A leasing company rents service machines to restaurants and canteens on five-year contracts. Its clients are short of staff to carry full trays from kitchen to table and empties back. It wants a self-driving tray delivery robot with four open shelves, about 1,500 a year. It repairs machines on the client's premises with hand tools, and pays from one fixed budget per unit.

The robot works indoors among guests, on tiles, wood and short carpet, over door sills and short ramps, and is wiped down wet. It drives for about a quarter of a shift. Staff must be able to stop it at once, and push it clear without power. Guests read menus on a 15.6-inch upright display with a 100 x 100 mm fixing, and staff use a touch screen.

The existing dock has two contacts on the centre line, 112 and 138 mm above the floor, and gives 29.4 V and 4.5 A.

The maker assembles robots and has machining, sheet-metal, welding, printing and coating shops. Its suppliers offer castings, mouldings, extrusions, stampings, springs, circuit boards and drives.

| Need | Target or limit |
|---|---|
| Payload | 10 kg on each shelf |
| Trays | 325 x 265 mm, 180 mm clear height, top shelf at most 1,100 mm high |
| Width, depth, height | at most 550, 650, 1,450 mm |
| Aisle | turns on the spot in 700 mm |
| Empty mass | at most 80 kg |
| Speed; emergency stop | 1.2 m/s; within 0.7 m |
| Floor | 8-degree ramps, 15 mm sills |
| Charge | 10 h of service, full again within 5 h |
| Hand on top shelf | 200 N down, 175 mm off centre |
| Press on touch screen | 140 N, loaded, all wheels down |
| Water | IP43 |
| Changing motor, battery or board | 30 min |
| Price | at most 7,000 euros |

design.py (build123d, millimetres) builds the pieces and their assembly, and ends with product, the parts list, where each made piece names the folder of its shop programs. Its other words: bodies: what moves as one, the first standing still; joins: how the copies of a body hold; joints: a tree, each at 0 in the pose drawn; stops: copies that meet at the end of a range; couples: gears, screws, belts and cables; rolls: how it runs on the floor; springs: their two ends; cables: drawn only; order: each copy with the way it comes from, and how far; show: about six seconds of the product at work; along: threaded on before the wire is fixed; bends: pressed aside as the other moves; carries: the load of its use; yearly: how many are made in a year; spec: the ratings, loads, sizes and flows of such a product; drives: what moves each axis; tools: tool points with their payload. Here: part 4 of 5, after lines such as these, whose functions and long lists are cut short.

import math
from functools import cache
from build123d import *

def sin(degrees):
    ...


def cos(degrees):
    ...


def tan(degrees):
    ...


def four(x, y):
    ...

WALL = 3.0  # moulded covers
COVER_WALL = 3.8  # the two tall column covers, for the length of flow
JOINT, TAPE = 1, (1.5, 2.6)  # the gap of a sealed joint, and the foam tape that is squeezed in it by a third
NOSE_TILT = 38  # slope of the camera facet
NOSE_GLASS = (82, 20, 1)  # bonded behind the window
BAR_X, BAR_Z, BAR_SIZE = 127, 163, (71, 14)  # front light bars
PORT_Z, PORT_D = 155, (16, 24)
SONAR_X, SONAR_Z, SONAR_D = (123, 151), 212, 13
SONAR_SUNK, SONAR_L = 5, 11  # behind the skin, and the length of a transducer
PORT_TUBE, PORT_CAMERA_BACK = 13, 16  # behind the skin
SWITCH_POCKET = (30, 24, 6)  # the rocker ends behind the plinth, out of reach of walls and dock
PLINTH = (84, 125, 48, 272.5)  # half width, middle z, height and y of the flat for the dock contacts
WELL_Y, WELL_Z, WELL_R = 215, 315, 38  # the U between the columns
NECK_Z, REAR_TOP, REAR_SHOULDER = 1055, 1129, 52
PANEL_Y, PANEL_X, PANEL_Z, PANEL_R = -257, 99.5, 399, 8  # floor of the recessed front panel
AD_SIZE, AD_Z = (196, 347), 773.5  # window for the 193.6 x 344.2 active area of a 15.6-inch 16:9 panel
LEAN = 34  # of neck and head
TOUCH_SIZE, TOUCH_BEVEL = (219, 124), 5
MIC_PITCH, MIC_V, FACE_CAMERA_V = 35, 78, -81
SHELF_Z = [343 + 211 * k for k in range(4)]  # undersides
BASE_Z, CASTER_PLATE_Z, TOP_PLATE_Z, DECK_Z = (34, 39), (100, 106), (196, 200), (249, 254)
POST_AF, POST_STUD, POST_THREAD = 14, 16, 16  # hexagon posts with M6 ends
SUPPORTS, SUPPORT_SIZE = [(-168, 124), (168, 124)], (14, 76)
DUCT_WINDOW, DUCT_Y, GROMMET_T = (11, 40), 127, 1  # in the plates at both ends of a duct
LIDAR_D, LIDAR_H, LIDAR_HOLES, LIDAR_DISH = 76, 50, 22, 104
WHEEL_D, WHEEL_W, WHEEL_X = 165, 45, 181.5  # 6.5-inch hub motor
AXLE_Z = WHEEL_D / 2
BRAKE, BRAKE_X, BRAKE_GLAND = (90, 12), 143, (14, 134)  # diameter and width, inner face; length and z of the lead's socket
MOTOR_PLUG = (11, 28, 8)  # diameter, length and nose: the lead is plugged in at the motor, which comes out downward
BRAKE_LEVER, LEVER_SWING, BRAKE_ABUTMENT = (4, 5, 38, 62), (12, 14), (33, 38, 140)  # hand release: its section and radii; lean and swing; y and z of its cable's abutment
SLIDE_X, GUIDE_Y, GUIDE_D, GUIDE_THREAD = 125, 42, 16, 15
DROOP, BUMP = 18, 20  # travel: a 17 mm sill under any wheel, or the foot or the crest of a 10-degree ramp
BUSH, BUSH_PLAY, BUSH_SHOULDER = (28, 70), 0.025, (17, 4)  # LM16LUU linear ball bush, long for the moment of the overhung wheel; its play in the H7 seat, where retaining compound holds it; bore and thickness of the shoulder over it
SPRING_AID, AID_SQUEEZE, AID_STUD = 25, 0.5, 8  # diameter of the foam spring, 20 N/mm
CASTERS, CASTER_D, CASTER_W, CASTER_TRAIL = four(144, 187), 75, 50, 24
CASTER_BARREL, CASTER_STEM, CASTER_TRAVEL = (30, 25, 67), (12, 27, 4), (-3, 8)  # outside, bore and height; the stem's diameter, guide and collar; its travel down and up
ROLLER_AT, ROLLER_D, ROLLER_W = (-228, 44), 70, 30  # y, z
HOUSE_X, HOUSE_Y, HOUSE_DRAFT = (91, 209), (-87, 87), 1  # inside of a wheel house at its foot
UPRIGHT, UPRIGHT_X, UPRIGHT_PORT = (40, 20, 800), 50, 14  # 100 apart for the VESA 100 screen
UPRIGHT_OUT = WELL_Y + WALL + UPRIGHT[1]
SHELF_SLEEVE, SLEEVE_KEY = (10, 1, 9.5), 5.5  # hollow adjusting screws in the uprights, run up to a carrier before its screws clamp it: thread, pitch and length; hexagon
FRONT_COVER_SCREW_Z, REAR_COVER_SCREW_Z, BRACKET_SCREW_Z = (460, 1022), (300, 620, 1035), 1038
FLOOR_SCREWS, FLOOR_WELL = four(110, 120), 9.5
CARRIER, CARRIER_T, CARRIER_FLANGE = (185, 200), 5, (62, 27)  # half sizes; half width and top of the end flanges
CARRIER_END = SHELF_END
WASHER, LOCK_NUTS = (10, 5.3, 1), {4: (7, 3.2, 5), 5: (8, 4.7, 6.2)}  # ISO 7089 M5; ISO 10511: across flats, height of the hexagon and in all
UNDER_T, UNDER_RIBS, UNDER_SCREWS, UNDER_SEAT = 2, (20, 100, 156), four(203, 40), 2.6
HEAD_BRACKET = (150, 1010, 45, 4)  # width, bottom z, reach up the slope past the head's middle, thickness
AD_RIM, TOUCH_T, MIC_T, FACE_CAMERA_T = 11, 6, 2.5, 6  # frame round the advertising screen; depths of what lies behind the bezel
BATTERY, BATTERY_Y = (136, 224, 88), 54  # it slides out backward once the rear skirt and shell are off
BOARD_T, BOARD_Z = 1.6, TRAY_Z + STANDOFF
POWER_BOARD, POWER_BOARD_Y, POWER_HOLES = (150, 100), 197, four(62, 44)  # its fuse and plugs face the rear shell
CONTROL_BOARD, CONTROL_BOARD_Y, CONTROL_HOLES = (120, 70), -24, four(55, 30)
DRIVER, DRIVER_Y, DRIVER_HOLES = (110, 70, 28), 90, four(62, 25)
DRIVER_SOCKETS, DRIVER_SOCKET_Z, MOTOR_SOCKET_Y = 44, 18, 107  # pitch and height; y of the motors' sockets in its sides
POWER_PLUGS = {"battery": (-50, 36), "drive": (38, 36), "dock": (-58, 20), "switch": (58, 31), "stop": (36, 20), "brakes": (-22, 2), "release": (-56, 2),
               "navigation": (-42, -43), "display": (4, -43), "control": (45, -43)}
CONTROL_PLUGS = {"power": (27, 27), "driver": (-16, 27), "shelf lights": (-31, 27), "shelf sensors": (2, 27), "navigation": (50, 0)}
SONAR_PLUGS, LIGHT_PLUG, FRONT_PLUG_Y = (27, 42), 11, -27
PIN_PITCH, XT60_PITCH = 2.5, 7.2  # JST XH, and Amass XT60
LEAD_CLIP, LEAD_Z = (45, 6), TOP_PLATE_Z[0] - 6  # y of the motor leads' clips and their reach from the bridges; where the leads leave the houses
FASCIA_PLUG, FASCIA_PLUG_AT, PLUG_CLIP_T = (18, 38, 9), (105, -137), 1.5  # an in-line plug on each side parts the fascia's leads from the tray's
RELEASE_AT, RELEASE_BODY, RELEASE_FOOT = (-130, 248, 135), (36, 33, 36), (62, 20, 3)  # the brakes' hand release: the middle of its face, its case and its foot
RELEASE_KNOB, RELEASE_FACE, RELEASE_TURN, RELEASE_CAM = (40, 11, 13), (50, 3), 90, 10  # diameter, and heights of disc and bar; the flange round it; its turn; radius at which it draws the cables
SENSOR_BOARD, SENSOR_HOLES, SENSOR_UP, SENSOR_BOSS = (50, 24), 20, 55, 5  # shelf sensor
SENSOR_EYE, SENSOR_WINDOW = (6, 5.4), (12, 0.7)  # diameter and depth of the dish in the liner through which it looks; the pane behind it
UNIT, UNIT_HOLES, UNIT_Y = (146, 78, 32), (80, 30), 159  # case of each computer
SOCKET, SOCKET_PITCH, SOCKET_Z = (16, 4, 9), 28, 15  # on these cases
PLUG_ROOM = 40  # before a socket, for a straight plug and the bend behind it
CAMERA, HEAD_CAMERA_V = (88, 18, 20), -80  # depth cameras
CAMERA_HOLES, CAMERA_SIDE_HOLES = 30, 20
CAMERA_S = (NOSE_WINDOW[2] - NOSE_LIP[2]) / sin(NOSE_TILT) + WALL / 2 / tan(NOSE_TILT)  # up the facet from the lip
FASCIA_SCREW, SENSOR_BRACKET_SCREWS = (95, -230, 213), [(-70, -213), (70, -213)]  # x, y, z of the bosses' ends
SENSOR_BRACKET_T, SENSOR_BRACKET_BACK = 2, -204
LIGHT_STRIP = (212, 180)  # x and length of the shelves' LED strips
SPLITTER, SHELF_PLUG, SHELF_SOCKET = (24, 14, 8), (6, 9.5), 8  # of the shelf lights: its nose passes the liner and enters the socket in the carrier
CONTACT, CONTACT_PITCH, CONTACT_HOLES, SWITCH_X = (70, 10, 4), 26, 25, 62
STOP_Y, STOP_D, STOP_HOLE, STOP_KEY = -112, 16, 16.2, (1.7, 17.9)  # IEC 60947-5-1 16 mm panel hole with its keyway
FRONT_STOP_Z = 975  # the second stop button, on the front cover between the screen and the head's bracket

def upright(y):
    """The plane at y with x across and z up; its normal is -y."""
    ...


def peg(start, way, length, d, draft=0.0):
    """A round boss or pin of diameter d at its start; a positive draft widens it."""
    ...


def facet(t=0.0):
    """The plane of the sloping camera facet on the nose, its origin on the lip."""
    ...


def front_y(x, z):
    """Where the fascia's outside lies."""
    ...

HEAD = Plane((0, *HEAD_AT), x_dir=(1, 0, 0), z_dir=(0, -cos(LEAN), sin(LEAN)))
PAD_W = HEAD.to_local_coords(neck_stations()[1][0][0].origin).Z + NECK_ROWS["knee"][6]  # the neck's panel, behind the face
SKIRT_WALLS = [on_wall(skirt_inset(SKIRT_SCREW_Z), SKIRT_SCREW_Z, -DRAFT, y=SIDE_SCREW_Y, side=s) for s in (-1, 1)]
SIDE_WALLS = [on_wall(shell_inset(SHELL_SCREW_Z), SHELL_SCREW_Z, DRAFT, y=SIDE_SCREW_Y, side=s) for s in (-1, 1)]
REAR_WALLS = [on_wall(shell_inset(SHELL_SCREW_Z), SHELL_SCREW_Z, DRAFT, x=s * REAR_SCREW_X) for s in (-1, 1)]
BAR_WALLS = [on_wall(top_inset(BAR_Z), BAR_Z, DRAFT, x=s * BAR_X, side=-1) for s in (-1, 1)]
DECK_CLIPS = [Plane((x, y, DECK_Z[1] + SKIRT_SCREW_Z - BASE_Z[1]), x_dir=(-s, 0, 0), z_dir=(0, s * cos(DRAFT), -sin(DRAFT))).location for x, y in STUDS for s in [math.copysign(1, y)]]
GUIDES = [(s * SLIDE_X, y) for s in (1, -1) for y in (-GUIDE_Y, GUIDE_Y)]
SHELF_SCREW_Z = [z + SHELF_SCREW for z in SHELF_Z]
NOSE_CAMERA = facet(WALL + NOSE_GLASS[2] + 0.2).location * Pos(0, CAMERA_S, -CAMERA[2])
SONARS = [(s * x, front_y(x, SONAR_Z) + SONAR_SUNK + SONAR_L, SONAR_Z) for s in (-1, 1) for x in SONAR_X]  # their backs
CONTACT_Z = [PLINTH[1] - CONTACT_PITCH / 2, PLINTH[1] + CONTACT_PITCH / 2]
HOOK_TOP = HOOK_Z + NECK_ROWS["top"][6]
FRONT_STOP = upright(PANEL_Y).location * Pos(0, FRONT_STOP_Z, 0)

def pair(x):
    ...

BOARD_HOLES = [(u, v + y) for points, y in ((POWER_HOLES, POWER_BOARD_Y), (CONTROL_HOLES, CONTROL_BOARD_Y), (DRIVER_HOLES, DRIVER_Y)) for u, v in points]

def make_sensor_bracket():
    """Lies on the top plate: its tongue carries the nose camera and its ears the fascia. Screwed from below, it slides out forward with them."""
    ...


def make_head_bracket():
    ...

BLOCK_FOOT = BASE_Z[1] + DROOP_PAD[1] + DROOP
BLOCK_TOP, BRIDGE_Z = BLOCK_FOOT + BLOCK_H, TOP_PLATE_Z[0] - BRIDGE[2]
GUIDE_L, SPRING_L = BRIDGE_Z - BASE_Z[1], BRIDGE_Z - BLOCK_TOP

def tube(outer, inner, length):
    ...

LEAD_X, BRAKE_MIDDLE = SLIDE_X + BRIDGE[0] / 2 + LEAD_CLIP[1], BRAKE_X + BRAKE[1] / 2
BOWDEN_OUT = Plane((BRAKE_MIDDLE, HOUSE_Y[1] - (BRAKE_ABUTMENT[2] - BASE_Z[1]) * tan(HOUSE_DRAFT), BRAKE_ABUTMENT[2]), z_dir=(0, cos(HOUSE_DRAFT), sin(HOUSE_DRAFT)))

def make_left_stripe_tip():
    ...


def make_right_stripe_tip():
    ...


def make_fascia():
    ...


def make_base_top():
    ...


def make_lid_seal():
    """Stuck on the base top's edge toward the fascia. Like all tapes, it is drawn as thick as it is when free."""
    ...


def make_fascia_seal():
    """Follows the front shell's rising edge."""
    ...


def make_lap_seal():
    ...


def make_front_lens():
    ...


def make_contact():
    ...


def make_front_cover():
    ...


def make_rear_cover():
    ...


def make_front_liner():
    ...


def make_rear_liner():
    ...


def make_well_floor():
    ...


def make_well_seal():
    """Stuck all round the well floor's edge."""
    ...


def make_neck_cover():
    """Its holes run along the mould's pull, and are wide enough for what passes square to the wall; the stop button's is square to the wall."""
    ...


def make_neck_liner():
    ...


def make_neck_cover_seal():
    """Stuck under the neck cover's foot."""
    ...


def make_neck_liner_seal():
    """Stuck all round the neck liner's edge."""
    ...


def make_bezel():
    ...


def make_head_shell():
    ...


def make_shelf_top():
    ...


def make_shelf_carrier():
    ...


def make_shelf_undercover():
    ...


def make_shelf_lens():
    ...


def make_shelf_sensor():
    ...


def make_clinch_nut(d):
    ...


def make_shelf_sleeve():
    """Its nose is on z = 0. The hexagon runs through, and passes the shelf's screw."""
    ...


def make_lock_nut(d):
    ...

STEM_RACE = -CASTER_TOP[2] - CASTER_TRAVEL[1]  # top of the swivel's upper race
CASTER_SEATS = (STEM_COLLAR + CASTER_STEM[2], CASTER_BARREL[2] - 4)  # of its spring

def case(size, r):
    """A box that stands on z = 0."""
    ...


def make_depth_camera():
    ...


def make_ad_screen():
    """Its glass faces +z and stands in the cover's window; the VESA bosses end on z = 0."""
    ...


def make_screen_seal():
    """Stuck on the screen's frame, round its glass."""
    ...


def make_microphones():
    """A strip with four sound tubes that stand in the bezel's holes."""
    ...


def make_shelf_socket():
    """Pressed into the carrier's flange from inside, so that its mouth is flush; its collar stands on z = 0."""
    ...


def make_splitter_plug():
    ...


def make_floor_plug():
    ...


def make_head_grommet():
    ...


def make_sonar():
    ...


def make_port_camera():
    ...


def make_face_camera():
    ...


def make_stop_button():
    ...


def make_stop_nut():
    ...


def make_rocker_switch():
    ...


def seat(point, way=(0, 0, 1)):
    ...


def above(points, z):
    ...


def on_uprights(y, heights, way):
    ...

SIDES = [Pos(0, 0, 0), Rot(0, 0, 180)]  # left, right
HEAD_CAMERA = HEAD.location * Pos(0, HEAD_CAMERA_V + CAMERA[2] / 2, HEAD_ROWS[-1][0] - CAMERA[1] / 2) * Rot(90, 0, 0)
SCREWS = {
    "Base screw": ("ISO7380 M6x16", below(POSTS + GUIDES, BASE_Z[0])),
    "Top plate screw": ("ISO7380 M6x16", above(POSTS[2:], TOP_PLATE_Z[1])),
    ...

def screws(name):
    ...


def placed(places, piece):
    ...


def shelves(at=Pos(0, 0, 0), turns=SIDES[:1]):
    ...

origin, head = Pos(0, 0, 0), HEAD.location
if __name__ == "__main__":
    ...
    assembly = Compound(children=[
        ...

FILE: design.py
        origin * make_left_stripe_tip(),  # Left stripe tip-1
        origin * make_right_stripe_tip(),  # Right stripe tip-1
        origin * make_fascia(),  # Fascia-1
        origin * make_base_top(),  # Base top-1
        origin * make_lid_seal(),  # Lid seal-1
        origin * make_fascia_seal(),  # Fascia seal-1
        origin * make_lap_seal(),  # Lap seal-1
        origin * make_sensor_bracket(),  # Sensor bracket-1
        *placed(above(SENSOR_BRACKET_SCREWS, TOP_PLATE_Z[1] + SENSOR_BRACKET_T), make_clinch_nut(4)),  # Sensor bracket nut
        facet(WALL + NOSE_GLASS[2]).location * Pos(0, CAMERA_S + WALL / 2 / tan(NOSE_TILT), 0) * case(NOSE_GLASS, 2),  # Nose glass-1
        *placed([NOSE_CAMERA, HEAD_CAMERA], make_depth_camera()),  # Depth camera
        *placed([seat(back, (0, -1, 0)) for back in SONARS], make_sonar()),  # Sonar
        seat((0, front_y(0, PORT_Z) + PORT_CAMERA_BACK, PORT_Z), (0, -1, 0)) * make_port_camera(),  # Port camera-1
        *placed([wall.location for wall in BAR_WALLS], make_front_lens()),  # Front lens
        *placed([wall.offset(-4.2).location for wall in BAR_WALLS], case((50, 8, 2), 1)),  # Front light
        *placed([Plane((0, PLINTH[3], z), x_dir=(1, 0, 0), z_dir=(0, 1, 0)).location for z in CONTACT_Z], make_contact()),  # Contact
        Plane((SWITCH_X, PLINTH[3] - SWITCH_POCKET[2], PLINTH[1]), x_dir=(1, 0, 0), z_dir=(0, 1, 0)).location * make_rocker_switch(),  # Power switch-1
        origin * make_front_cover(),  # Front cover-1
        origin * make_rear_cover(),  # Rear cover-1
        origin * make_front_liner(),  # Front liner-1
        origin * make_rear_liner(),  # Rear liner-1
        origin * make_well_floor(),  # Well floor-1
        origin * make_well_seal(),  # Well seal-1
        *placed(above(FLOOR_SCREWS, WELL_Z), make_floor_plug()),  # Floor plug
        upright(-UPRIGHT_OUT).location * Pos(0, AD_Z, 0) * make_ad_screen(),  # Advertising screen-1
        upright(PANEL_Y + COVER_WALL + JOINT).location * Pos(0, AD_Z, 0) * make_screen_seal(),  # Screen seal-1
        *placed(shelves(Pos(0, -WELL_Y - WALL - SENSOR_BOSS - BOARD_T, SENSOR_UP) * Rot(-90, 0, 0)), make_shelf_sensor()),  # Shelf sensor
        *placed(shelves(seat((0, -WELL_Y - SENSOR_EYE[1], SENSOR_UP), (0, -1, 0))), peg((0, 0, 0), (0, 0, 1), *SENSOR_WINDOW[::-1])),  # Sensor window
        *placed(shelves(), make_shelf_top()),  # Shelf top
        *placed(shelves(), make_shelf_carrier()),  # Shelf carrier
        *placed(shelves(), make_shelf_undercover()),  # Shelf undercover
        *placed(shelves(turns=SIDES), make_shelf_lens()),  # Shelf lens
        *placed(shelves(Pos(LIGHT_STRIP[0], 0, UNDER_T), SIDES), case((5, LIGHT_STRIP[1], 2), 0.5)),  # Shelf light
        *placed([at for z in SHELF_SCREW_Z for s in (-1, 1) for at in on_uprights(s * (CARRIER_END - CARRIER_T), [z], -s)], make_clinch_nut(5)),  # Shelf nut
        *placed([at for z in SHELF_SCREW_Z for s in (-1, 1) for at in on_uprights(s * CARRIER_END, [z], s)], make_shelf_sleeve()),  # Shelf sleeve
        *placed([seat((0, CARRIER_END - CARRIER_T, z), (0, -1, 0)) for z in SHELF_SCREW_Z], make_shelf_socket()),  # Shelf socket
        *placed([Pos(0, WELL_Y + WALL, z) * Rot(-90, 0, 0) for z in SHELF_SCREW_Z], make_splitter_plug()),  # Splitter plug
        origin * make_head_bracket(),  # Head bracket-1
        *placed(on_uprights(-UPRIGHT_OUT - HEAD_BRACKET[3], [BRACKET_SCREW_Z], -1), make_lock_nut(5)),  # Head bracket nut
        *placed(on_uprights(-WELL_Y - WALL, [BRACKET_SCREW_Z], 1), tube(*WASHER)),  # Head bracket washer
        head * Pos(0, 0, PAD_W - WALL - HEAD_BRACKET[3]) * make_head_grommet(),  # Head grommet-1
        origin * make_neck_cover(),  # Neck cover-1
        origin * make_neck_liner(),  # Neck liner-1
        origin * make_neck_cover_seal(),  # Neck cover seal-1
        origin * make_neck_liner_seal(),  # Neck liner seal-1
        *placed([Pos(0, STOP_Y, HOOK_TOP), FRONT_STOP], make_stop_button()),  # Stop button
        *placed([Pos(0, STOP_Y, HOOK_TOP - WALL - 3), FRONT_STOP * Pos(0, 0, -COVER_WALL - 3)], make_stop_nut()),  # Stop button nut
        head * make_head_shell(),  # Head shell-1
        head * make_bezel(),  # Bezel-1
        head * Pos(0, 0, -WALL - TOUCH_T) * case((TOUCH_SIZE[0] + 16, TOUCH_SIZE[1] + 20, TOUCH_T), 2),  # Touch screen-1
        head * Pos(0, MIC_V, -WALL - MIC_T) * make_microphones(),  # Microphones-1
        head * Pos(0, FACE_CAMERA_V, -WALL - FACE_CAMERA_T) * make_face_camera(),  # Face camera-1
        *screws("Base screw"),  # Base screw
        *screws("Top plate screw"),  # Top plate screw
        *screws("Nose screw"),  # Nose screw
        *screws("Slot screw"),  # Slot screw
        *screws("Deck screw"),  # Deck screw
        *screws("Upright screw"),  # Upright screw
        *screws("Caster screw"),  # Caster screw
        *screws("Roller screw"),  # Roller screw
        *screws("Cap screw"),  # Cap screw
        *screws("Guide screw"),  # Guide screw
        *screws("Bridge screw"),  # Bridge screw
        *screws("Release screw"),  # Release screw
        *screws("Guard screw"),  # Guard screw
        *screws("Battery cover screw"),  # Battery cover screw
        *screws("Battery screw"),  # Battery screw
        *screws("Board screw"),  # Board screw
        *screws("Unit screw"),  # Unit screw
        *screws("Speaker screw"),  # Speaker screw
        *screws("Lidar screw"),  # Lidar screw
        *screws("Lidar plate screw"),  # Lidar plate screw
        *screws("Lower clip screw"),  # Lower clip screw
        *screws("Upper clip screw"),  # Upper clip screw
        *screws("Skirt screw"),  # Skirt screw
        *screws("Side screw"),  # Side screw
        *screws("Stripe screw"),  # Stripe screw
        *screws("Lid screw"),  # Lid screw
        *screws("Sensor bracket screw"),  # Sensor bracket screw
        *screws("Fascia screw"),  # Fascia screw
        *screws("Camera screw"),  # Camera screw
        *screws("Contact screw"),  # Contact screw
        *screws("Terminal screw"),  # Terminal screw
        *screws("Floor screw"),  # Floor screw
        *screws("Shelf screw"),  # Shelf screw
        *screws("Undercover screw"),  # Undercover screw
        *screws("Carrier screw"),  # Carrier screw
        *screws("Liner screw"),  # Liner screw
        *screws("Sensor screw"),  # Sensor screw
        *screws("Screen screw"),  # Screen screw
        *screws("Front cover screw"),  # Front cover screw
        *screws("Rear cover screw"),  # Rear cover screw
        *screws("Head bracket screw"),  # Head bracket screw
        *screws("Head screw"),  # Head screw
        *screws("Bezel screw"),  # Bezel screw
        *screws("Neck screw"),  # Neck screw
    ])

# ---------------------------------------------------------------- the product
WHITE, SLATE, BLACK, BLUE = "#eef0f7 plastic", "#3b475a plastic", "#17181b plastic", "#3f86cf plastic"
POWDER = "black paint"


def made(name, material, finish):
    return {name: {"folder": name.lower().replace(" ", "_"), "material": material, "finish": finish}}


def bought(name, what, finish, grams=None, material=None, threads=None):
    return {name: {key: value for key, value in (("bought", what), ("finish", finish), ("grams", grams), ("material", material), ("threads", threads)) if value}}


def tapped(d, starts, way, depth):
    pitch = {3: 0.5, 4: 0.7, 5: 0.8, 6: 1, 16: 1}[d]
    return [{"male": False, "d": d, "pitch": pitch, "from": list(p), "to": [u + v * depth for u, v in zip(p, way)]} for p in starts]


def copies(name, first=1, last=None):
    """The names of copies first to last; all of a screw's if last is left out."""
    return [f"{name}-{k}" for k in range(first, (last or len(SCREWS[name][1])) + 1)]


UP, DOWN, FRONT, BACK, LEFT, RIGHT = [0, 0, 1], [0, 0, -1], [0, -1, 0], [0, 1, 0], [1, 0, 0], [-1, 0, 0]
FACE, BEHIND = list(HEAD.z_dir), list(-HEAD.z_dir)
MOTOR = "6.5-inch hub servo motor 24 V 200 W with tyre, Hall sensors, encoder, 10 N m spring-applied brake with hand release, and a lead with a keyed IP67 plug at the motor"
RELEASE = "quarter-turn cable actuator for two Bowden cables, with detents and a normally closed switch 24 V 3 A"
CASTER, ROLLER = "spring-loaded twin-wheel swivel castor 75 mm, 60 kg, 25 N/mm, 11 mm travel, ball race, polyurethane tread", "heavy-duty fixed castor 70 mm, 130 kg, ball bearings, polyurethane tread"
STOP = "emergency stop switch 16 mm, latching, normally closed, 24 V 3 A"
lower_post, upper_post = CASTER_PLATE_Z[0] - BASE_Z[1], TOP_PLATE_Z[0] - CASTER_PLATE_Z[1]

pieces = {}
for entry in [
    *(made(name, "mild steel S235", POWDER) for name in ("Base plate", "Caster plate", "Rear caster plate", "Top plate", "Deck")),
    *(made(name, "mild steel S235", "zinc steel") for name in ("Cover clip", "Axle cap", "Spring bridge", "Head bracket", "Sensor bracket", "Battery cover", "Electronics tray", "Lidar plate")),
    made("Shelf carrier", "aluminium 5052-H32", "aluminium"),
    *(made(name, "free-cutting steel 11SMnPb30", "zinc steel") for name in ("Lower post", "Upper post")),
    made("Slot post", "free-cutting steel 11SMnPb30", "blackened steel"),
    made("Rear support", "aluminium 6063-T6", POWDER),
    *(made(name, "aluminium 6063-T6", "aluminium") for name in ("Front upright", "Rear upright")),
    made("Axle block", "aluminium 6061-T6", "aluminium"),
    made("Wheel spring", "spring steel", "blackened steel"),
    made("Contact", "brass C260", "nickel"),
    *(made(name, "ABS", WHITE) for name in ("Front shell", "Rear shell", "Front cover", "Rear cover", "Neck cover", "Head shell")),
    *(made(name, "ABS", SLATE) for name in ("Front skirt", "Rear skirt", "Left stripe", "Right stripe", "Left stripe tip", "Right stripe tip", "Fascia", "Base top",
                                             "Front liner", "Rear liner", "Neck liner", "Well floor", "Shelf top", "Shelf undercover")),
    *(made(name, "ABS", BLACK) for name in ("Bezel", "Caster guard", "Left wheel house", "Right wheel house")),
    *(made(name, "PC", BLUE) for name in ("Front lens", "Shelf lens")),
    *(made(name, "FR4", "green") for name in ("Power board", "Control board", "Shelf sensor")),
    bought("Guide shaft", f"hardened and ground linear shaft {GUIDE_D} g6 x {GUIDE_L}, hard-chromed, both ends tapped M6", "chrome", 225, "hardened shaft steel",
           tapped(6, [(0, 0, 0)], UP, GUIDE_THREAD) + tapped(6, [(0, 0, GUIDE_L)], DOWN, GUIDE_THREAD)),
    bought("Linear bush", "linear ball bush LM16LUU, 16 x 28 x 70, sealed", "steel", 145, "bearing steel 100Cr6"),
    bought("Droop pad", "rubber washer 32 x 3 for a 16 mm shaft", "black rubber", 2.2, "rubber NBR"),
    bought("Bump sleeve", "rubber bump sleeve 20 x 32 for a 16 mm shaft, 90 Shore A", "black rubber", 5, "rubber NBR"),
    bought("Spring aid", "microcellular polyurethane buffer 25 x 52 with M6 stud, 20 N/mm", "#d9c36a foam", 15, "foam",
           [{"male": True, "d": 6, "pitch": 1, "from": [0, 0, 0], "to": [0, 0, AID_STUD]}]),
    bought("Motor axle", MOTOR, "steel", 140, "steel C45"),
    bought("Motor stator", MOTOR, "copper", 1200, "electrical steel M400-50A"),
    bought("Motor encoder", MOTOR, "green plastic", 15),
    bought("Motor brake", MOTOR, "zinc steel", 430, "mild steel S235"),
    bought("Brake lever", MOTOR, "zinc steel", 3.6, "mild steel S235"),
    bought("Motor plug", MOTOR, BLACK, 4, "PA6"),
    bought("Motor brake disc", MOTOR, "steel", 110, "steel C45"),
    bought("Motor bearing", MOTOR, "steel", 39, "bearing steel 100Cr6"),
    bought("Motor magnets", MOTOR, "nickel", 320),
    bought("Motor rotor", MOTOR, "#3b475a paint", 560, "aluminium A380"),
    bought("Tyre", MOTOR, "#22262c rubber", 430, "rubber NR"),
    bought("Caster mount", CASTER, "zinc steel", 290, "mild steel S235"),
    bought("Caster stem", CASTER, "steel", 85, "steel C45"),
    bought("Caster spring", CASTER, "steel", 20, "spring steel"),
    bought("Caster fork", CASTER, BLACK, 130, "PA6-GF30"),
    bought("Caster wheels", CASTER, "#323b49 plastic", 190, "PA6"),
    bought("Roller fork", ROLLER, "black paint", 190, "mild steel S235"),
    bought("Roller", ROLLER, "#323b49 plastic", 120, "PA6"),
    bought("Battery", "lithium-ion battery pack 25.6 V 18 Ah, 40 A, cased, with mounting foot, protection board and thermistor", "#2456a8 plastic", 4300),
    bought("Battery pad", "self-adhesive foam pad 100 x 40 x 10", "black foam", 4, "foam"),
    *(bought(name, "self-adhesive closed-cell EPDM foam tape 7 x 3", "black foam", grams, "foam") for name, grams in (("Lidar seal", 0.8), ("Post seal", 0.2), ("Support seal", 0.6))),
    *(bought(name, "self-adhesive closed-cell EPDM foam tape, 1.5 thick", "black foam", grams, "foam")
      for name, grams in (("Well seal", 2), ("Lid seal", 1), ("Fascia seal", 2), ("Lap seal", 2), ("Screen seal", 2), ("Neck liner seal", 1))),
    bought("Neck cover seal", "self-adhesive closed-cell EPDM foam tape, 1.5 thick, light grey", "#c9ccd3 foam", 0.3, "foam"),
    bought("Release seal", "self-adhesive closed-cell EPDM foam ring 42 x 50 x 3", "black foam", 0.3, "foam"),
    bought("Release body", RELEASE, BLACK, 70, "PA6-GF30"),
    bought("Release knob", RELEASE, BLACK, 20, "PA6-GF30"),
    bought("Floor plug", "silicone blanking plug for a 12.5 mm hole", "#3b475a rubber", 1, "silicone"),
    bought("Nose glass", "self-adhesive camera cover glass 82 x 20 x 1", "clear", 4, "glass"),
    bought("Sensor window", "self-adhesive cover glass 12 x 0.7 for time-of-flight sensors", "clear", 0.2, "glass"),
    bought("Ball stud", "ball stud M4, 7 mm ball", "zinc steel", 3, "free-cutting steel 11SMnPb30", [{"male": True, "d": 4, "pitch": 0.7, "from": [0, 0, 0], "to": [0, 0, -5]}]),
    bought("Stud socket", "rubber socket 12 mm for a 7 mm ball stud", "black rubber", 1, "rubber EPDM"),
    bought("Duct grommet", "rubber grommet for an 11 x 40 slot", "black rubber", 1, "rubber EPDM"),
    bought("Head grommet", "rubber grommet for a 22 mm hole", "black rubber", 1, "rubber EPDM"),
    bought("Lead grommet", "slit rubber edge grommet 20 x 12 for 6 mm cable", "black rubber", 2, "rubber EPDM"),
    bought("Bowden grommet", "rubber grommet for a 9 mm hole and 5 mm cable", "black rubber", 0.5, "rubber EPDM"),
    bought("Plug clip", "self-adhesive nylon clip for an 18 x 9 plug", BLACK, 1, "PA6"),
    bought("Fascia plug", "latching in-line plug and socket, 10 poles, 3 A, keyed", BLACK, 5, "PA6"),
    bought("Tray stud", "STUD M4x10", "zinc steel"),
    bought("Tray nut", "ISO10511 M4", "zinc steel"),
    bought("Lead clip", "self-adhesive nylon clip for 6 mm cable", BLACK, 1, "PA6"),
    bought("Head bracket nut", "ISO7040 M5", "zinc steel"),
    bought("Head bracket washer", "ISO7089 M5", "zinc steel"),
    bought("Standoff", "STANDOFF M3x8", "zinc steel"),
    bought("Shelf nut", "CLINCH M5", "zinc steel"),
    bought("Sensor bracket nut", "CLINCH M4", "zinc steel"),
    bought("Shelf sleeve", "hollow adjusting screw M10x1 x 9.5, hexagon 5.5 through", "zinc steel", 3.5, "free-cutting steel 11SMnPb30",
           [{"male": True, "d": SHELF_SLEEVE[0], "pitch": SHELF_SLEEVE[1], "from": [0, 0, 0], "to": [0, 0, SHELF_SLEEVE[2]]}]),
    bought("Motor driver", "two-channel hub servo driver 24 V, 2 x 15 A rated, 2 x 30 A peak, CAN, with quick-stop input and brake terminals", "black paint", 350),
    bought("Navigation computer", "fanless ARM computer 12 V 12 W with IMU, WLAN and 4G", "aluminium", 450),
    bought("Display computer", "fanless Android computer 12 V 6 W with audio amplifier", "aluminium", 400),
    bought("Speaker", "boxed loudspeaker 4 ohm 5 W", BLACK, 60),
    bought("Lidar", "360-degree lidar sensor 5 V 2 W, 30 m", BLACK, 210, None, tapped(3, [(x, y, 0) for x, y in four(LIDAR_HOLES, LIDAR_HOLES)], UP, 6)),
    bought("Depth camera", "USB depth camera 5 V 2 W", BLACK, 65, None,
           tapped(3, [(x, 0, 0) for x in pair(CAMERA_HOLES)], UP, 6) + tapped(3, [(x, CAMERA[1] / 2, CAMERA[2] / 2) for x in pair(CAMERA_SIDE_HOLES)], FRONT, 6)),
    bought("Sonar", "ultrasonic sensor 13 mm, 40 kHz, 5 V", BLACK, 4),
    bought("Port camera", "USB barrel camera 16 mm, 5 V 0.5 W", "#6d737c plastic", 8),
    bought("Front light", "self-adhesive addressable RGB LED strip 5 V 0.4 W, 50 mm, 3.3 V data", "white plastic", 1),
    bought("Shelf light", "self-adhesive side-emitting addressable RGB LED strip 5 V 0.6 W, 180 mm", "white plastic", 3),
    bought("Splitter plug", "self-adhesive T-plug for addressable LED strips, 3 poles, 3 A, 3.3 V data: feeds one socket and passes the rest on", "white plastic", 3),
    bought("Shelf socket", "press-in keyed panel socket 8 mm, 3 poles, 3 A", BLACK, 1, "PA6"),
    bought("Power switch", "snap-in rocker switch 24 V 10 A, sealed to IP65", BLACK, 5, "PA6"),
    bought("Advertising screen", "15.6-inch open-frame LCD display 12 V 8 W, VESA 100", "#1c1d22 plastic", 1100, None, tapped(4, [(x, y, 0) for x, y in four(UPRIGHT_X, UPRIGHT_X)], UP, 10)),
    bought("Touch screen", "10.1-inch LCD touch display 12 V 3 W with USB hub", "#242529 plastic", 330),
    bought("Microphones", "USB four-microphone array 5 V", BLACK, 6),
    bought("Face camera", "USB camera module 5 V 0.5 W", BLACK, 4),
    bought("Stop button", STOP, "red plastic", 22, None, [{"male": True, "d": STOP_D, "pitch": 1, "from": [0, 0, 0], "to": [0, 0, -9]}]),
    bought("Stop button nut", "panel nut M16x1", BLACK, 2, None, tapped(16, [(0, 0, 0)], UP, 3)),
    *(bought(name, size, "blackened steel" if name in ("Side screw", "Stripe screw", "Lid screw") else "zinc steel") for name, (size, _) in SCREWS.items()),
]:
    pieces.update(entry)
pieces["Plug clip"]["flexible"] = True
pieces["Lower post"]["threads"] = tapped(6, [(0, 0, 0)], UP, POST_THREAD) + tapped(6, [(0, 0, lower_post)], DOWN, POST_THREAD)
pieces["Upper post"]["threads"] = [{"male": True, "d": 6, "pitch": 1, "from": [0, 0, -2], "to": [0, 0, -POST_STUD]}, *tapped(6, [(0, 0, upper_post)], DOWN, POST_THREAD)]

bodies, joints, stops, springs, couples, drives, rolling = {"frame": ["Base plate-1"]}, [], [], [], [], [], []
bodies["release knob"] = ["Release knob-1"]
joints.append({"name": "brake release", "type": "hinge", "on": "frame", "moves": "release knob", "at": list(RELEASE_AT), "axis": FRONT, "range": [0, RELEASE_TURN],
               "holds_by": ["Release knob-1", "Release body-1"]})
for k, (name, s) in enumerate((("left", 1), ("right", -1)), 1):
    slide, wheel, lever = (f"{name} {part}" for part in ("slide", "wheel", "brake lever"))
    both, all_four = (2 * k - 1, 2 * k), (4 * k - 3, 4 * k)
    bodies[slide] = [*(f"{piece}-{k}" for piece in ("Axle block", "Axle cap", "Motor axle", "Motor stator", "Motor encoder", "Motor brake", "Motor plug")),
                     *copies("Linear bush", *both), *copies("Cap screw", *all_four)]
    bodies[wheel] = [f"Motor rotor-{k}", f"Motor magnets-{k}", f"Motor brake disc-{k}", f"Tyre-{k}", *copies("Motor bearing", *both)]
    bodies[lever] = [f"Brake lever-{k}"]
    joints += [{"name": slide, "type": "slide", "on": "frame", "moves": slide, "at": [s * SLIDE_X, -GUIDE_Y, BLOCK_FOOT + BUSH[1] / 2], "axis": UP, "range": [-DROOP, BUMP]},
               {"name": wheel, "type": "hinge", "on": slide, "moves": wheel, "at": [s * WHEEL_X, 0, AXLE_Z], "axis": LEFT},
               {"name": lever, "type": "hinge", "on": slide, "moves": lever, "at": [s * BRAKE_MIDDLE, 0, AXLE_Z], "axis": RIGHT, "range": [0, LEVER_SWING[1]]}]
    stops += [{"joint": slide, "at": at, "between": [f"Axle block-{k}", f"{buffer}-{both[0]}"]} for at, buffer in ((-DROOP, "Droop pad"), (BUMP, "Bump sleeve"))]
    stops += [{"joint": lever, "at": at, "between": [f"Brake lever-{k}", f"Motor brake-{k}"]} for at in (0, LEVER_SWING[1])]
    springs += [{"copy": f"Wheel spring-{n}", "from": [slide, [*GUIDES[n - 1], BLOCK_TOP]], "to": ["frame", [*GUIDES[n - 1], BRIDGE_Z]]} for n in both]
    couples.append({"follows": lever, "drive": "brake release", "ratio": LEVER_SWING[1] / RELEASE_TURN, "cable": True})
    drives.append({"joint": wheel, "by": [f"Motor stator-{k}", f"Motor rotor-{k}"], "rated": 5.5, "peak": 15, "speed": 840, "brake": True})
    rolling.append([wheel, f"Tyre-{k}"])
for k, (x, y) in enumerate(CASTERS, 1):
    stem, fork, wheel, z = f"caster {k} stem", f"caster {k} swivel", f"caster {k} wheel", CASTER_PLATE_Z[0]
    bodies[stem], bodies[fork], bodies[wheel] = [f"Caster stem-{k}"], [f"Caster fork-{k}"], [f"Caster wheels-{k}"]
    joints += [{"name": stem, "type": "slide", "on": "frame", "moves": stem, "at": [x, y, z + CASTER_STEM[1] / 2], "axis": UP, "range": list(CASTER_TRAVEL)},
               {"name": fork, "type": "hinge", "on": stem, "moves": fork, "at": [x, y, z + STEM_RACE - 6], "axis": UP},
               {"name": wheel, "type": "hinge", "on": fork, "moves": wheel, "at": [x, y + CASTER_TRAIL, CASTER_D / 2], "axis": LEFT}]
    stops += [{"joint": stem, "at": at, "between": [f"Caster stem-{k}", f"Caster mount-{k}"]} for at in CASTER_TRAVEL]
    springs.append({"copy": f"Caster spring-{k}", "from": [stem, [x, y, z + CASTER_SEATS[0]]], "to": ["frame", [x, y, z + CASTER_SEATS[1]]]})
    rolling.append([wheel, f"Caster wheels-{k}"])
bodies["roller"] = ["Roller-1"]
joints.append({"name": "roller", "type": "hinge", "on": "frame", "moves": "roller", "at": [0, *ROLLER_AT], "axis": LEFT})

joins = [
    *([f"Linear bush-{k}", f"Axle block-{(k + 1) // 2}", "glue"] for k in range(1, 5)),
    *([f"Bump sleeve-{k}", f"Guide shaft-{k}", "press"] for k in range(1, 5)),
    *([name, "Battery cover-1", "press"] for name in copies("Tray stud", 1, 4)),
    *([name, "Electronics tray-1", "press"] for name in copies("Standoff", 1, 12)),
    *([f"Shelf nut-{k}", f"Shelf carrier-{(k + 3) // 4}", "press"] for k in range(1, 17)),
    *([name, "Sensor bracket-1", "press"] for name in copies("Sensor bracket nut", 1, 2)),
    *([f"Stud socket-{k}", "Front cover-1" if k < 3 else "Rear cover-1", "glue"] for k in range(1, 5)),
    *([name, "Well floor-1", "press"] for name in copies("Floor plug", 1, 4)),
    *([f"{seal} seal-1", f"{piece}-1", "glue"] for seal, piece in (("Well", "Well floor"), ("Lid", "Base top"), ("Lap", "Base top"), ("Fascia", "Fascia"), ("Screen", "Advertising screen"),
                                                                   ("Neck cover", "Neck cover"), ("Neck liner", "Neck liner"), ("Release", "Release body"))),
    *([name, "Front liner-1", "glue"] for name in copies("Sensor window", 1, 4)),
    ["Battery pad-1", "Battery cover-1", "glue"],
    ["Lidar seal-1", "Lidar-1", "glue"],
    *([f"{seal}-{k}", f"{post}-{k}", "glue"] for seal, post in (("Post seal", "Slot post"), ("Support seal", "Rear support")) for k in (1, 2)),
    *([f"Lead clip-{k}", f"Spring bridge-{k}", "glue"] for k in (1, 2)),
    *([name, "Top plate-1", "glue"] for name in copies("Plug clip", 1, 2)),
    *([f"Fascia plug-{k}", f"Plug clip-{k}", "snap"] for k in (1, 2)),
    *([f"Bowden grommet-{k}", f"{side} wheel house-1", "press"] for k, side in enumerate(("Left", "Right"), 1)),
    *([f"Duct grommet-{k}", "Top plate-1" if k < 3 else "Deck-1", "press"] for k in range(1, 5)),
    ["Head grommet-1", "Head bracket-1", "press"],
    ["Power switch-1", "Rear shell-1", "snap"],
    *([f"Shelf socket-{k}", f"Shelf carrier-{k}", "press"] for k in range(1, 5)),
    *([name, "Rear liner-1", "glue"] for name in copies("Splitter plug", 1, 4)),
    *([f"{side} {piece}-1", shell, "glue"] for side in ("Left", "Right") for piece, shell in (("stripe", "Rear shell-1"), ("stripe tip", "Front shell-1"))),
    *([name, "Fascia-1", "glue"] for name in [*copies("Sonar", 1, 4), *copies("Front lens", 1, 2), "Port camera-1", "Nose glass-1"]),
    *([f"Front light-{k}", f"Front lens-{k}", "glue"] for k in (1, 2)),
    *([f"Shelf lens-{k}", f"Shelf top-{(k + 1) // 2}", "glue"] for k in range(1, 9)),
    *([f"Shelf light-{k}", f"Shelf undercover-{(k + 1) // 2}", "glue"] for k in range(1, 9)),
    *([name, "Bezel-1", "glue"] for name in ("Touch screen-1", "Microphones-1", "Face camera-1")),
]


def put(names, way=None, travel=60):
    step = {"put": [names] if isinstance(names, str) else names}
    return {**step, "from": list(way), "travel": travel} if way else step


def built_aside(name, steps, way, travel):
    return [{"group": name, "steps": steps}, put("@" + name, way, travel)]


def caster_parts(k):
    return [f"Caster {part}-{k}" for part in ("mount", "stem", "spring", "fork", "wheels")]


def drive_wheel(k):
    """The block and its springs go onto the shafts from above, in the open; the motor comes from below, as it does when it is changed.
    The shafts' lower screws are tightened with the block down on its pads, so that its bushes set them parallel."""
    both, all_four = (2 * k - 1, 2 * k), (4 * k - 3, 4 * k)
    motor = [*(f"Motor {part}-{k}" for part in ("axle", "stator", "encoder", "brake", "plug", "brake disc", "magnets", "rotor")), *copies("Motor bearing", *both), f"Brake lever-{k}", f"Tyre-{k}"]
    bridge = [put(f"Spring bridge-{k}"), put(f"Spring aid-{k}", DOWN, 20), put(f"Lead clip-{k}", LEFT if k == 1 else RIGHT, 20)]
    return [*built_aside(f"block {k}", [put(f"Axle block-{k}"), put(copies("Linear bush", *both), DOWN, 80)], UP, 135),
            put(copies("Bump sleeve", *both), UP, 55), put(copies("Wheel spring", *both), UP, 75), *built_aside(f"bridge {k}", bridge, UP, 75), put(copies("Guide screw", *both), UP, 30),
            put(motor, DOWN, 140), put(f"Axle cap-{k}", DOWN), put(copies("Cap screw", *all_four), DOWN)]


def shelf_unit(k):
    n = 4 * k
    under = [put(f"Shelf undercover-{k}"), put(copies("Shelf light", 2 * k - 1, 2 * k), UP, 20)]
    carrier = [put(f"Shelf carrier-{k}"), put(copies("Shelf nut", n - 3, n - 2), BACK, 15), put([*copies("Shelf nut", n - 1, n), f"Shelf socket-{k}"], FRONT, 15)]
    return [put(f"Shelf top-{k}"), put(f"Shelf lens-{2 * k - 1}", DOWN, 25), put(f"Shelf lens-{2 * k}", DOWN, 25), *built_aside(f"carrier {k}", carrier, DOWN, 40),
            *built_aside(f"undercover {k}", under, DOWN, 20), put(copies("Undercover screw", n - 3, n) + copies("Carrier screw", 2 * n - 7, 2 * n), DOWN, 20)]


def liner(side):
    """Screwed to its uprights; the front one gets its sensors first."""
    name, k, well_side = ("Front liner-1", 1, BACK) if side < 0 else ("Rear liner-1", 2, FRONT)
    sensors = [put(name), put(copies("Sensor window", 1, 4), FRONT, 15), put(copies("Shelf sensor", 1, 4), FRONT, 30), put(copies("Sensor screw"), FRONT, 20)]
    steps = built_aside("front liner", sensors, well_side, 60) if side < 0 else [put(name, well_side)]
    return [*steps, put(copies("Liner screw", 4 * k - 3, 4 * k), well_side, 20)]


def shelf(k):
    """It slides in with the sleeves turned back, and so with 1.5 to spare at each liner. The front sleeves are set with a gauge and its front screws tightened;
    then the rear sleeves are run up to it through the screws' holes, which takes up the carrier's tolerance."""
    n = 4 * k
    return [put(copies("Shelf sleeve", n - 3, n - 2), BACK, 20), put(copies("Shelf sleeve", n - 1, n), FRONT, 20), *built_aside(f"shelf {k}", shelf_unit(k), LEFT, 480),
            put(copies("Shelf screw", n - 3, n - 2), FRONT, 40), put(copies("Shelf screw", n - 1, n), BACK, 40)]


def wall_screws(name, first, walls):
    return [put(f"{name}-{k}", wall.z_dir, 20) for k, wall in enumerate(walls, first)]


order = [
    put("Base plate-1"), put(copies("Lower post", 1, 8) + copies("Guide shaft", 1, 4) + copies("Cover clip", 1, 2), UP, 20),
    put(copies("Base screw") + copies("Lower clip screw", 1, 2), DOWN, 25), put(copies("Droop pad", 1, 4), UP, 155),
    *drive_wheel(1), *drive_wheel(2),
    put("Caster guard-1", UP, 70), put(copies("Guard screw", 1, 4), UP, 20),
    *(step for k, side in enumerate(("Left", "Right"), 1)
      for step in built_aside(f"house {k}", [put(f"{side} wheel house-1"), put(f"Bowden grommet-{k}", BOWDEN_OUT.z_dir, 15)], UP, 165)),
    put(copies("Guard screw", 5, 10) + copies("Lead grommet", 1, 2), UP, 20),
    *built_aside("caster plate", [put("Caster plate-1"), put("Navigation computer-1", UP), put(copies("Unit screw", 1, 4), UP)], UP, 100),
    put(copies("Rear caster plate", 1, 2), UP, 100), put(copies("Upper post", 1, 8), UP, 40),
    *(put(caster_parts(k), DOWN, 170) for k in range(1, 5)), put(copies("Caster screw"), DOWN, 20),
    put(["Roller fork-1", "Roller-1"], DOWN, 100), put(copies("Roller screw"), DOWN, 20),
    *built_aside("release", [put(["Release body-1", "Release knob-1"]), put("Release seal-1", BACK, 30)], UP, 100), put(copies("Release screw"), UP, 20),
    *built_aside("battery cover", [put("Battery cover-1"), put(copies("Tray stud", 1, 2), RIGHT, 15), put(copies("Tray stud", 3, 4), LEFT, 15), put("Battery pad-1", DOWN, 20)], UP, 170),
    put(copies("Battery cover screw"), UP, 170),
    *built_aside("top plate", [put("Top plate-1"), put(copies("Slot post", 1, 2) + copies("Rear support", 1, 2), UP, 20), put(copies("Slot screw"), DOWN, 25),
                               put(copies("Post seal", 1, 2) + copies("Support seal", 1, 2), UP, 40),
                               put(copies("Cover clip", 3, 6) + copies("Duct grommet", 1, 2) + copies("Plug clip", 1, 2), DOWN, 20), put(copies("Upper clip screw"), UP, 20),
                               *built_aside("lidar", [put("Lidar plate-1"), put("Lidar-1", UP, 20), put(copies("Lidar screw"), DOWN, 20), put("Lidar seal-1", UP, 40)], DOWN, 60),
                               put(copies("Lidar plate screw"), DOWN, 20)], UP, 60),
    put(copies("Top plate screw") + copies("Nose screw") + copies("Bridge screw"), UP, 70),
    *built_aside("base top", [put("Base top-1"), put("Lid seal-1", FRONT, 20), put("Lap seal-1", BACK, 20)], UP, 60), put(copies("Lid screw"), UP, 60),
    *built_aside("fascia", [
        put("Fascia-1"), put("Fascia seal-1", FRONT, 20), put(copies("Sonar", 1, 4) + ["Port camera-1"], BACK, 30), put("Nose glass-1", -facet().z_dir, 10),
        *(step for k, wall in enumerate(BAR_WALLS, 1) for step in (put(f"Front lens-{k}", -wall.z_dir, 20), put(f"Front light-{k}", -wall.z_dir, 20))),
        *built_aside("nose camera", [put("Sensor bracket-1"), put(copies("Sensor bracket nut", 1, 2), UP, 15), put("Depth camera-1", facet().z_dir, 30),
                                     put(copies("Camera screw", 1, 2), -facet().z_dir, 20)], BACK, 60),
        put(copies("Fascia screw"), BACK, 25)], FRONT, 290),
    put(copies("Sensor bracket screw"), DOWN, 20),
    *built_aside("tray", [put("Electronics tray-1"), put(copies("Standoff", 1, 12), DOWN, 20),
                          put(["Power board-1", "Control board-1", "Motor driver-1"], UP, 20), put(copies("Board screw"), UP, 20)], BACK, 340),
    *({"put": [f"Tray nut-{k}"], "path": [[9 * s, 0, 0], [0, 0, 30], [15 * s, 0, 0], [0, 80, 0]]} for k, s in ((1, 1), (2, -1))), put(copies("Fascia plug", 1, 2), DOWN, 20),
    put("Battery-1", BACK, 340), put(copies("Battery screw"), UP, 15),
    *built_aside("front shell", [put("Front shell-1"), put("Left stripe tip-1", LEFT, 20), put("Right stripe tip-1", RIGHT, 20)], FRONT, 290),
    *wall_screws("Stripe screw", 1, SIDE_WALLS),
    *built_aside("rear shell", [put("Rear shell-1"), put("Left stripe-1", LEFT, 50), put("Right stripe-1", RIGHT, 50),
                                put([*copies("Contact", 1, 2), "Power switch-1"], BACK, 30), put(copies("Contact screw") + copies("Terminal screw"), FRONT, 20)], BACK, 290),
    *wall_screws("Side screw", 3, REAR_WALLS),
    put("Front skirt-1", FRONT, 290), put("Rear skirt-1", BACK, 290), put(copies("Skirt screw"), DOWN, 20), *wall_screws("Side screw", 1, SKIRT_WALLS),
    *built_aside("deck", [put("Deck-1"), put(copies("Front upright", 1, 2) + copies("Rear upright", 1, 2) + copies("Speaker", 1, 2) + copies("Cover clip", 7, 10) + ["Display computer-1"], UP, 20),
                          put(copies("Upright screw") + copies("Lower clip screw", 3, 6), DOWN, 25), put(copies("Speaker screw") + copies("Unit screw", 5, 8) + copies("Duct grommet", 3, 4), UP, 40),
                          *wall_screws("Ball stud", 1, map(Plane, DECK_CLIPS))], UP, 30),
    put(copies("Deck screw"), UP, 40),
    *built_aside("well floor", [put("Well floor-1"), put("Well seal-1", UP, 20)], UP, 820), put(copies("Floor screw"), UP, 80), put(copies("Floor plug", 1, 4), UP, 20),
    *liner(-1), *liner(1),
    *(step for k in range(1, 5) for step in shelf(k)),
    put(copies("Splitter plug", 1, 4), BACK, 30),
    *built_aside("screen", [put("Advertising screen-1"), put("Screen seal-1", FRONT, 20)], FRONT, 40), put(copies("Screen screw"), BACK, 40),
    *built_aside("neck", [
        put("Neck cover-1"), put("Neck cover seal-1", DOWN, 20), put("Stop button-1", UP, 40), put("Stop button nut-1", DOWN, 30), put("Head bracket-1", BEHIND, 60), put("Head grommet-1", BEHIND, 20),
        *built_aside("head", [put("Head shell-1"), put("Depth camera-2", BEHIND, 30), put(copies("Camera screw", 3, 4), FACE, 40),
                              *built_aside("face", [put("Bezel-1"), put(["Touch screen-1", "Microphones-1", "Face camera-1"], BEHIND, 20)], FACE, 30),
                              put(copies("Bezel screw"), BEHIND, 40)], FACE, 40),
        put(copies("Head screw"), BEHIND, 50)], UP, 80),
    put(copies("Head bracket washer", 1, 2), BACK, 20), put(copies("Head bracket screw"), BACK, 40), put(copies("Head bracket nut", 1, 2), FRONT, 20),
    *built_aside("neck liner", [put("Neck liner-1"), put("Neck liner seal-1", FACE, 20)], BACK, 160), put(copies("Neck screw"), BEHIND, 40),
    *built_aside("front cover", [put("Front cover-1"), put(copies("Stud socket", 1, 2), BACK, 20), put("Stop button-2", FRONT, 40), put("Stop button nut-2", BACK, 30)], FRONT, 290), put(copies("Front cover screw"), BACK, 50),
    *built_aside("rear cover", [put("Rear cover-1"), put(copies("Stud socket", 3, 4), FRONT, 20)], BACK, 290), put(copies("Rear cover screw"), BACK, 50),
]


def lead(d, colour, *corners, aside=0.0, bend=3.3):
    """A cable along straight runs, or aside of them, bent at so many diameters."""
    points = [Vector(p) for p in corners]
    runs = [b - a for a, b in zip(points, points[1:])]
    ways = [run.normalized() for run in runs]
    shift = (Vector(1, 0, 0) if abs(ways[0].X) < 0.5 else Vector(0, 1, 0)) * aside
    through = [(points[0] + shift, ways[0])]
    for point, come, go in zip(points[1:], ways, ways[1:]):
        angle = come.get_angle(go)
        back = max((bend * d + abs(aside)) * tan(angle / 2), 2 * d)
        through.append((point + shift - come * back, come))
        if angle > 0.01:
            shift = shift.rotate(Axis((0, 0, 0), come.cross(go)), angle)
        through.append((point + shift + go * back, go))
    through.append((points[-1] + shift, ways[-1]))
    through = [stop for stop, after in zip(through, through[1:]) if (after[0] - stop[0]).dot(stop[1]) > 0.5] + through[-1:]
    return {"d": d, "finish": f"{colour} plastic", "through": [["frame", [round(v, 1) for v in p], [round(v, 3) for v in way]] for p, way in through]}


def motor_lead(s, slide):
    """Out of the motor's plug, and in a free loop up to its clip on the bridge; then through the wheel house's grommet to the socket in the driver's side."""
    x, nose, low, socket = s * LEAD_X, -BRAKE_GLAND[0] - MOTOR_PLUG[1], BRAKE_GLAND[1], s * (DRIVER[0] / 2 + SOCKET[1] - 1)
    cable = lead(6, "black", (x, LEAD_CLIP[0] - 10, LEAD_Z), (x, MOTOR_SOCKET_Y, LEAD_Z), (s * 90, MOTOR_SOCKET_Y, DRIVER_Z), (socket, MOTOR_SOCKET_Y, DRIVER_Z))
    cable["through"][:0] = [[slide, [s * BRAKE_MIDDLE, nose, low], FRONT], ["frame", [x + s * 2, nose - (LEAD_Z - low) / 2, (low + LEAD_Z) / 2], UP], ["frame", [x, nose, LEAD_Z], BACK]]
    return cable


def bowden(s, name):
    """From the brake's lever through its abutment and the wheel house's grommet to the release; the left one crosses under the top plate."""
    x, (near, far, z), end = s * BRAKE_MIDDLE, BRAKE_ABUTMENT, RELEASE_AT[1] - RELEASE_BODY[1]
    way = [(x, 150, z), (95, 152, 192), (-75, 152, 192), (-118, 160, 146), (-118, end, 146)] if s > 0 else [(x, 104, z), (-118, 160, 128), (-118, end, 128)]
    cable = lead(5, "black", (x, HOUSE_Y[1] - 5, z), *way, bend=6)
    eye = (z - AXLE_Z) * tan(LEVER_SWING[0]) + BRAKE_LEVER[1] / 2
    cable["through"][:0] = [[f"{name} brake lever", [x, round(eye, 1), z], BACK], [f"{name} slide", [x, far, z], BACK]]
    cam, cam_y = round(RELEASE_CAM * sin(RELEASE_TURN / 2), 1), RELEASE_AT[1] - 15
    cable["through"] += [[body, [RELEASE_AT[0] + u, cam_y, RELEASE_AT[2] + cam], RIGHT] for body, u in (("frame", 2 * cam), ("release knob", cam))]
    return cable


def fascia_leads(s):
    """The leads of one light and two sonars: from the control board to the in-line plug, and from there to the fascia."""
    (x, y), z = FASCIA_PLUG_AT, TOP_PLATE_Z[0] - PLUG_CLIP_T - FASCIA_PLUG[2] / 2
    front, back = (y + v for v in pair(FASCIA_PLUG[1] / 2))
    leads = trio(1.4, *plug(s * LIGHT_PLUG, FRONT_PLUGS, 168), (s * LIGHT_PLUG, -95, 168), (s * 70, -106, z - 2.5), (s * x, -106, z - 2.5), (s * x, back, z - 2.5), apart=1.6)
    leads += trio(1.4, (s * x, front, z - 2.5), (s * x, -175, z - 2.5), (s * 118, -205, BAR_Z), *(BAR_WALLS[s > 0].offset(-w).origin for w in (30, 4.2)), apart=1.6)
    for sonar, pin, u, lane, (x0, y0) in zip(SONAR_X, SONAR_PLUGS, pair(5), (-100, -94), ((70, -174), (78, -166))):
        leads += [lead(2, "grey", *plug(s * pin, FRONT_PLUGS, 186), (s * (pin + 35), lane, z + 2), (s * (x + u), lane, z + 2), (s * (x + u), back, z + 2)),
                  lead(2, "grey", (s * (x - u), front, z + 2), (s * (x - u), y0, z + 2), (s * x0, y0, z + 2), (s * x0, y0, SONAR_Z), (s * sonar, -214, SONAR_Z),
                       (s * sonar, front_y(sonar, SONAR_Z) + SONAR_SUNK + SONAR_L, SONAR_Z))]
    return leads


def twin(d, *corners, apart=PIN_PITCH):
    """Both leads of a load, side by side."""
    return [lead(d, colour, *corners, aside=s * apart / 2) for colour, s in (("red", 1), ("black", -1))]


def trio(d, *corners, apart=PIN_PITCH):
    """The supply, ground and data leads of an LED strip, side by side."""
    return [lead(d, colour, *corners, aside=s * apart) for colour, s in (("red", -1), ("black", 0), ("white", 1))]


def sensor_leads(*corners):
    """Supply and ground, and beside them a six-core cable with the I2C pair and one enable line for each shelf."""
    return [lead(d, colour, *corners, aside=aside) for d, colour, aside in ((1, "red", -3.2), (1, "black", -2), (3, "grey", 1.2))]


def plug(x, y, z):
    """Out of an upright plug on the power or control board, up to z."""
    return [(x, y, BOARD_Z + BOARD_T), (x, y, z)]


def power_plug(name, z, pin=0):
    return plug(POWER_PLUGS[name][0] + pin, POWER_PLUGS[name][1] + POWER_BOARD_Y, z)


def control_plug(name, z):
    return plug(CONTROL_PLUGS[name][0], CONTROL_PLUGS[name][1] + CONTROL_BOARD_Y, z)


def down_to_socket(k, z):
    """Down behind the navigation computer, and into its socket k."""
    x, y = k * SOCKET_PITCH, SOCKET_Y - UNIT_Y
    return [(x, y + PLUG_ROOM, z), (x, y + PLUG_ROOM, LOW_SOCKETS), (x, y, LOW_SOCKETS)]


def into_driver(s, z):
    """Down over the power board's front edge, and into one of the driver's rear sockets."""
    x, y = s * DRIVER_SOCKETS / 2, DRIVER_Y + DRIVER[1] / 2 + SOCKET[1]
    return [(x, y + PLUG_ROOM + 10, z), (x, y + PLUG_ROOM - 10, DRIVER_Z), (x, y, DRIVER_Z)]


def to_switch(z):
    """From the power board down to the rocker switch's two tabs."""
    y = PLINTH[3] - SWITCH_POCKET[2] - 15
    return [lead(2, "red", *power_plug("switch", z, 2 * s), (SWITCH_X + 3.5 * s, y, z), (SWITCH_X + 3.5 * s, y, PLINTH[1] + 2.4)) for s in (-1, 1)]


def up_the_duct(side, lane, z0, z1):
    x, y = side * SUPPORTS[1][0], DUCT_Y + 11 * lane
    return [(side * 80, y - 2, z0), (x, y, z0), (x, y, z1)]


def under_the_floor(side, x, y, z):
    """From a duct, past the display computer, to the foot of the front column."""
    return [(side * 122, 70, z), (side * 98, -80, z), (x, -170, z), (x, y, z)]


def in_head(x, v, w):
    return HEAD.from_local_coords((x, v, w))


def up_the_neck(x, lane):
    """Up the front column at x, and on along the slope behind the head bracket."""
    knee = (RISER_Y - in_head(0, 0, NECK_WAY).Y) / sin(LEAN)
    return [(x, RISER_Y, NECK_Z - 10), in_head(lane, knee, NECK_WAY)]


SOCKET_X, SOCKET_Y = UNIT[0] / 2 + SOCKET[1], UNIT[1] / 2 + SOCKET[1]
LOW_SOCKETS, DECK_SOCKETS = CASTER_PLATE_Z[1] + SOCKET_Z, DECK_Z[1] + SOCKET_Z
DRIVER_FRONT, DRIVER_Z = DRIVER_Y - DRIVER[1] / 2 - SOCKET[1], BOARD_Z + DRIVER_SOCKET_Z
RISER_Y, NECK_WAY, SCREEN_BACK = 4 - UPRIGHT_OUT, PAD_W - 19, -WALL - TOUCH_T
SENSOR_LEAD_Y, SENSOR_Z = -WELL_Y - WALL - SENSOR_BOSS - BOARD_T - 2.2, [z + SENSOR_UP for z in SHELF_Z]
SPLITTER_Y, SPLITTER_ENDS = WELL_Y + WALL + SPLITTER[2] / 2, pair(SPLITTER[1] / 2)

FRONT_PLUGS, STOP_LEAD_Z, PORT_BACK = CONTROL_BOARD_Y + FRONT_PLUG_Y, HOOK_TOP - 16, front_y(0, PORT_Z) + PORT_CAMERA_BACK

# Rails, with their peak currents
#   Battery, 25.6 V, 40 A: through the 30 A fuse on the power board. The dock charges it at 29.4 V, 4.5 A through the two contacts and a diode.
#   Run, 25.6 V, 1.3 A: through the power switch, both stop buttons and the brake release's switch, to the precharge resistor, the delay relay and the driver's quick-stop input.
#   Hold, 25.6 V, 0.9 A: through the delay relay, which drops 1 to 1.5 s after Run, to the drive relay's coil and both brakes.
#   Drive, 25.6 V, 16 A rated, 30 A peak: on 2.5 mm2 leads through the 35 A relay.
#   Navigation, 12 V, 3 A converter: the gate driver, the navigation computer, and from its USB ports the lidar, both depth cameras and the port camera (1.6 A).
#   Display, 12 V, 3 A converter: display computer, both screens, microphones, face camera and speakers (2.3 A).
#   Control, 5 V, 3 A converter: control board and shelf sensors; the shelf lights behind a 1.1 A and the sonars and front lights behind a 0.5 A resettable fuse (1.6 A).
# Loads and inputs
#   Left and right hub motor: one channel of the motor driver each, 8 A at 5.5 N m and 22 A at 15 N m, which it gives only at low speed, so within the rail's 30 A.
#   Phases, Hall sensors, encoder and brake share the motor's 6 mm cable. The driver slows the robot, and takes its orders from the control board over CAN.
#   Brakes: closed by springs, opened from Hold by the control board through a 12 V gate driver, and read back (10 W each, then held at 2 W).
#   They close whenever the robot stands, and when Hold or the battery fails. Their 2 x 10 N m hold 110 kg on 10 degrees, which takes 2 x 7.7 and a grip of 0.43.
#   Stop buttons: in series, so that each cuts Run. The leads to the one behind the head pass on from the front one, where they are plugged in. The driver then stops the robot at 1.5 m/s2, in 0.55 m and with a nod of 2 degrees; after that Hold drops (IEC 60204-1, stop category 1).
#   Brake release: a quarter turn of the knob at the back opens both brakes by cables, without power, and cuts Run. It stays so until it is turned back.
#   Power switch: feeds the converters, Run and Hold.
#   The control board switches the relay's coil and reads Run and Drive. It closes the relay only after a start on the touch screen and with the driver precharged,
#   and not again if Drive has stayed up with Run off (a welded contact).
#   Sonars, front lights, shelf lights and the chain of shelf sensors: plugs of the control board, which reports to the navigation computer by UART.
#   While the dock charges, the control board switches the Navigation and Display converters off. A hand at a shelf's sensor switches them on again, for five minutes if no start follows.
#   The two computers are linked by Ethernet. A green lead bonds the deck to the power board's ground. All cooling is passive.
# Service: a motor comes out downward after its cap's four screws, its plug and its brake cable. With the shells off and two nuts loosened, the tray slides out backward;
#   the fascia's leads part at their in-line plugs, and all others at the boards, the driver and the computer.
cables = [
    *twin(3.6, *power_plug("battery", 187), (POWER_PLUGS["battery"][0], 258, 187), (-40, 258, 145), (-40, 258, 100), (-40, BATTERY_Y + BATTERY[1] / 2, 100), apart=XT60_PITCH),
    *twin(3.6, *power_plug("drive", 187), *into_driver(1, 187), apart=-XT60_PITCH),
    lead(3.4, "grey", *power_plug("brakes", 176), *into_driver(-1, 176)),
    lead(1.8, "green", (BOARD_HOLES[3][0] + 3, BOARD_HOLES[3][1], BOARD_Z + 2.6), (73, BOARD_HOLES[3][1], BOARD_Z + 2.6), (80, 215, BOARD_Z + 2.6), *up_the_duct(1, -0.5, 170, 263),
         (105, UNIT_HOLES[1], DECK_Z[1] + 4.2), (UNIT_HOLES[0] + 4, UNIT_HOLES[1], DECK_Z[1] + 4.2)),
    *(lead(2.5, colour, *power_plug("dock", z, pin), (-25, 220, z), (0, y, z), (0, y, end), (0, PLINTH[3] - 1.7, end))
      for colour, pin, z, y, end in (("red", 2.5, 174, 259, CONTACT_Z[1]), ("black", -2.5, 178, 251, CONTACT_Z[0]))),
    *to_switch(174),
    *twin(1.8, *power_plug("release", 176), (RELEASE_AT[0], 230, 176), (RELEASE_AT[0], 230, RELEASE_AT[2] + RELEASE_BODY[2] / 2)),
    *twin(1.8, *power_plug("stop", 175), *up_the_duct(1, 0, 175, 284), *under_the_floor(1, 24, RISER_Y, 284), (24, RISER_Y, FRONT_STOP_Z - 35),
          (22, PANEL_Y + 16, FRONT_STOP_Z - 15), (6.1, PANEL_Y + 16, FRONT_STOP_Z - 3.5)),
    *twin(1.8, (6.1, PANEL_Y + 16, FRONT_STOP_Z + 3.5), (22, PANEL_Y + 16, FRONT_STOP_Z + 10), (24, RISER_Y, FRONT_STOP_Z + 28), *up_the_neck(24, 14), in_head(14, 45, NECK_WAY),
         in_head(0, (STOP_LEAD_Z - in_head(0, 0, NECK_WAY).Z) / cos(LEAN), NECK_WAY), (0, STOP_Y - 7, STOP_LEAD_Z)),
    lead(4, "black", *power_plug("navigation", 180), (-68, 110, 180), (-68, -20, 180), *down_to_socket(-2, 180)),
    lead(4, "black", *power_plug("display", 182), *up_the_duct(1, -1, 182, DECK_SOCKETS), (130, 75, DECK_SOCKETS),
         (2 * SOCKET_PITCH, 75, DECK_SOCKETS), (2 * SOCKET_PITCH, SOCKET_Y, DECK_SOCKETS)),
    lead(3.6, "black", *power_plug("control", 175), *control_plug("power", 175)[::-1]),
    lead(3, "grey", *control_plug("driver", 166), (0, 28, DRIVER_Z), (0, DRIVER_FRONT, DRIVER_Z)),
    lead(3, "grey", *control_plug("navigation", 168), *down_to_socket(2, 168)),
    lead(3, "grey", (0, 0, TOP_PLATE_Z[0]), (0, 0, 178), *down_to_socket(0, 178)),
    lead(3, "grey", (0, PORT_BACK, PORT_Z), (0, -236, PORT_Z), (0, -236, LOW_SOCKETS), (0, -UNIT_Y - SOCKET_Y, LOW_SOCKETS)),
    lead(3, "grey", *((NOSE_CAMERA * Pos(0, 0, w)).position for w in (0, -32)), (-SOCKET_PITCH, -240, 150), (-SOCKET_PITCH, -240, LOW_SOCKETS), (-SOCKET_PITCH, -UNIT_Y - SOCKET_Y, LOW_SOCKETS)),
    lead(4, "blue", *down_to_socket(-1, 176)[::-1], (-76, -30, 171), (-76, 85, 171), *up_the_duct(-1, -1, 171, DECK_SOCKETS), (-130, 75, DECK_SOCKETS),
         (-2 * SOCKET_PITCH, 75, DECK_SOCKETS), (-2 * SOCKET_PITCH, SOCKET_Y, DECK_SOCKETS)),
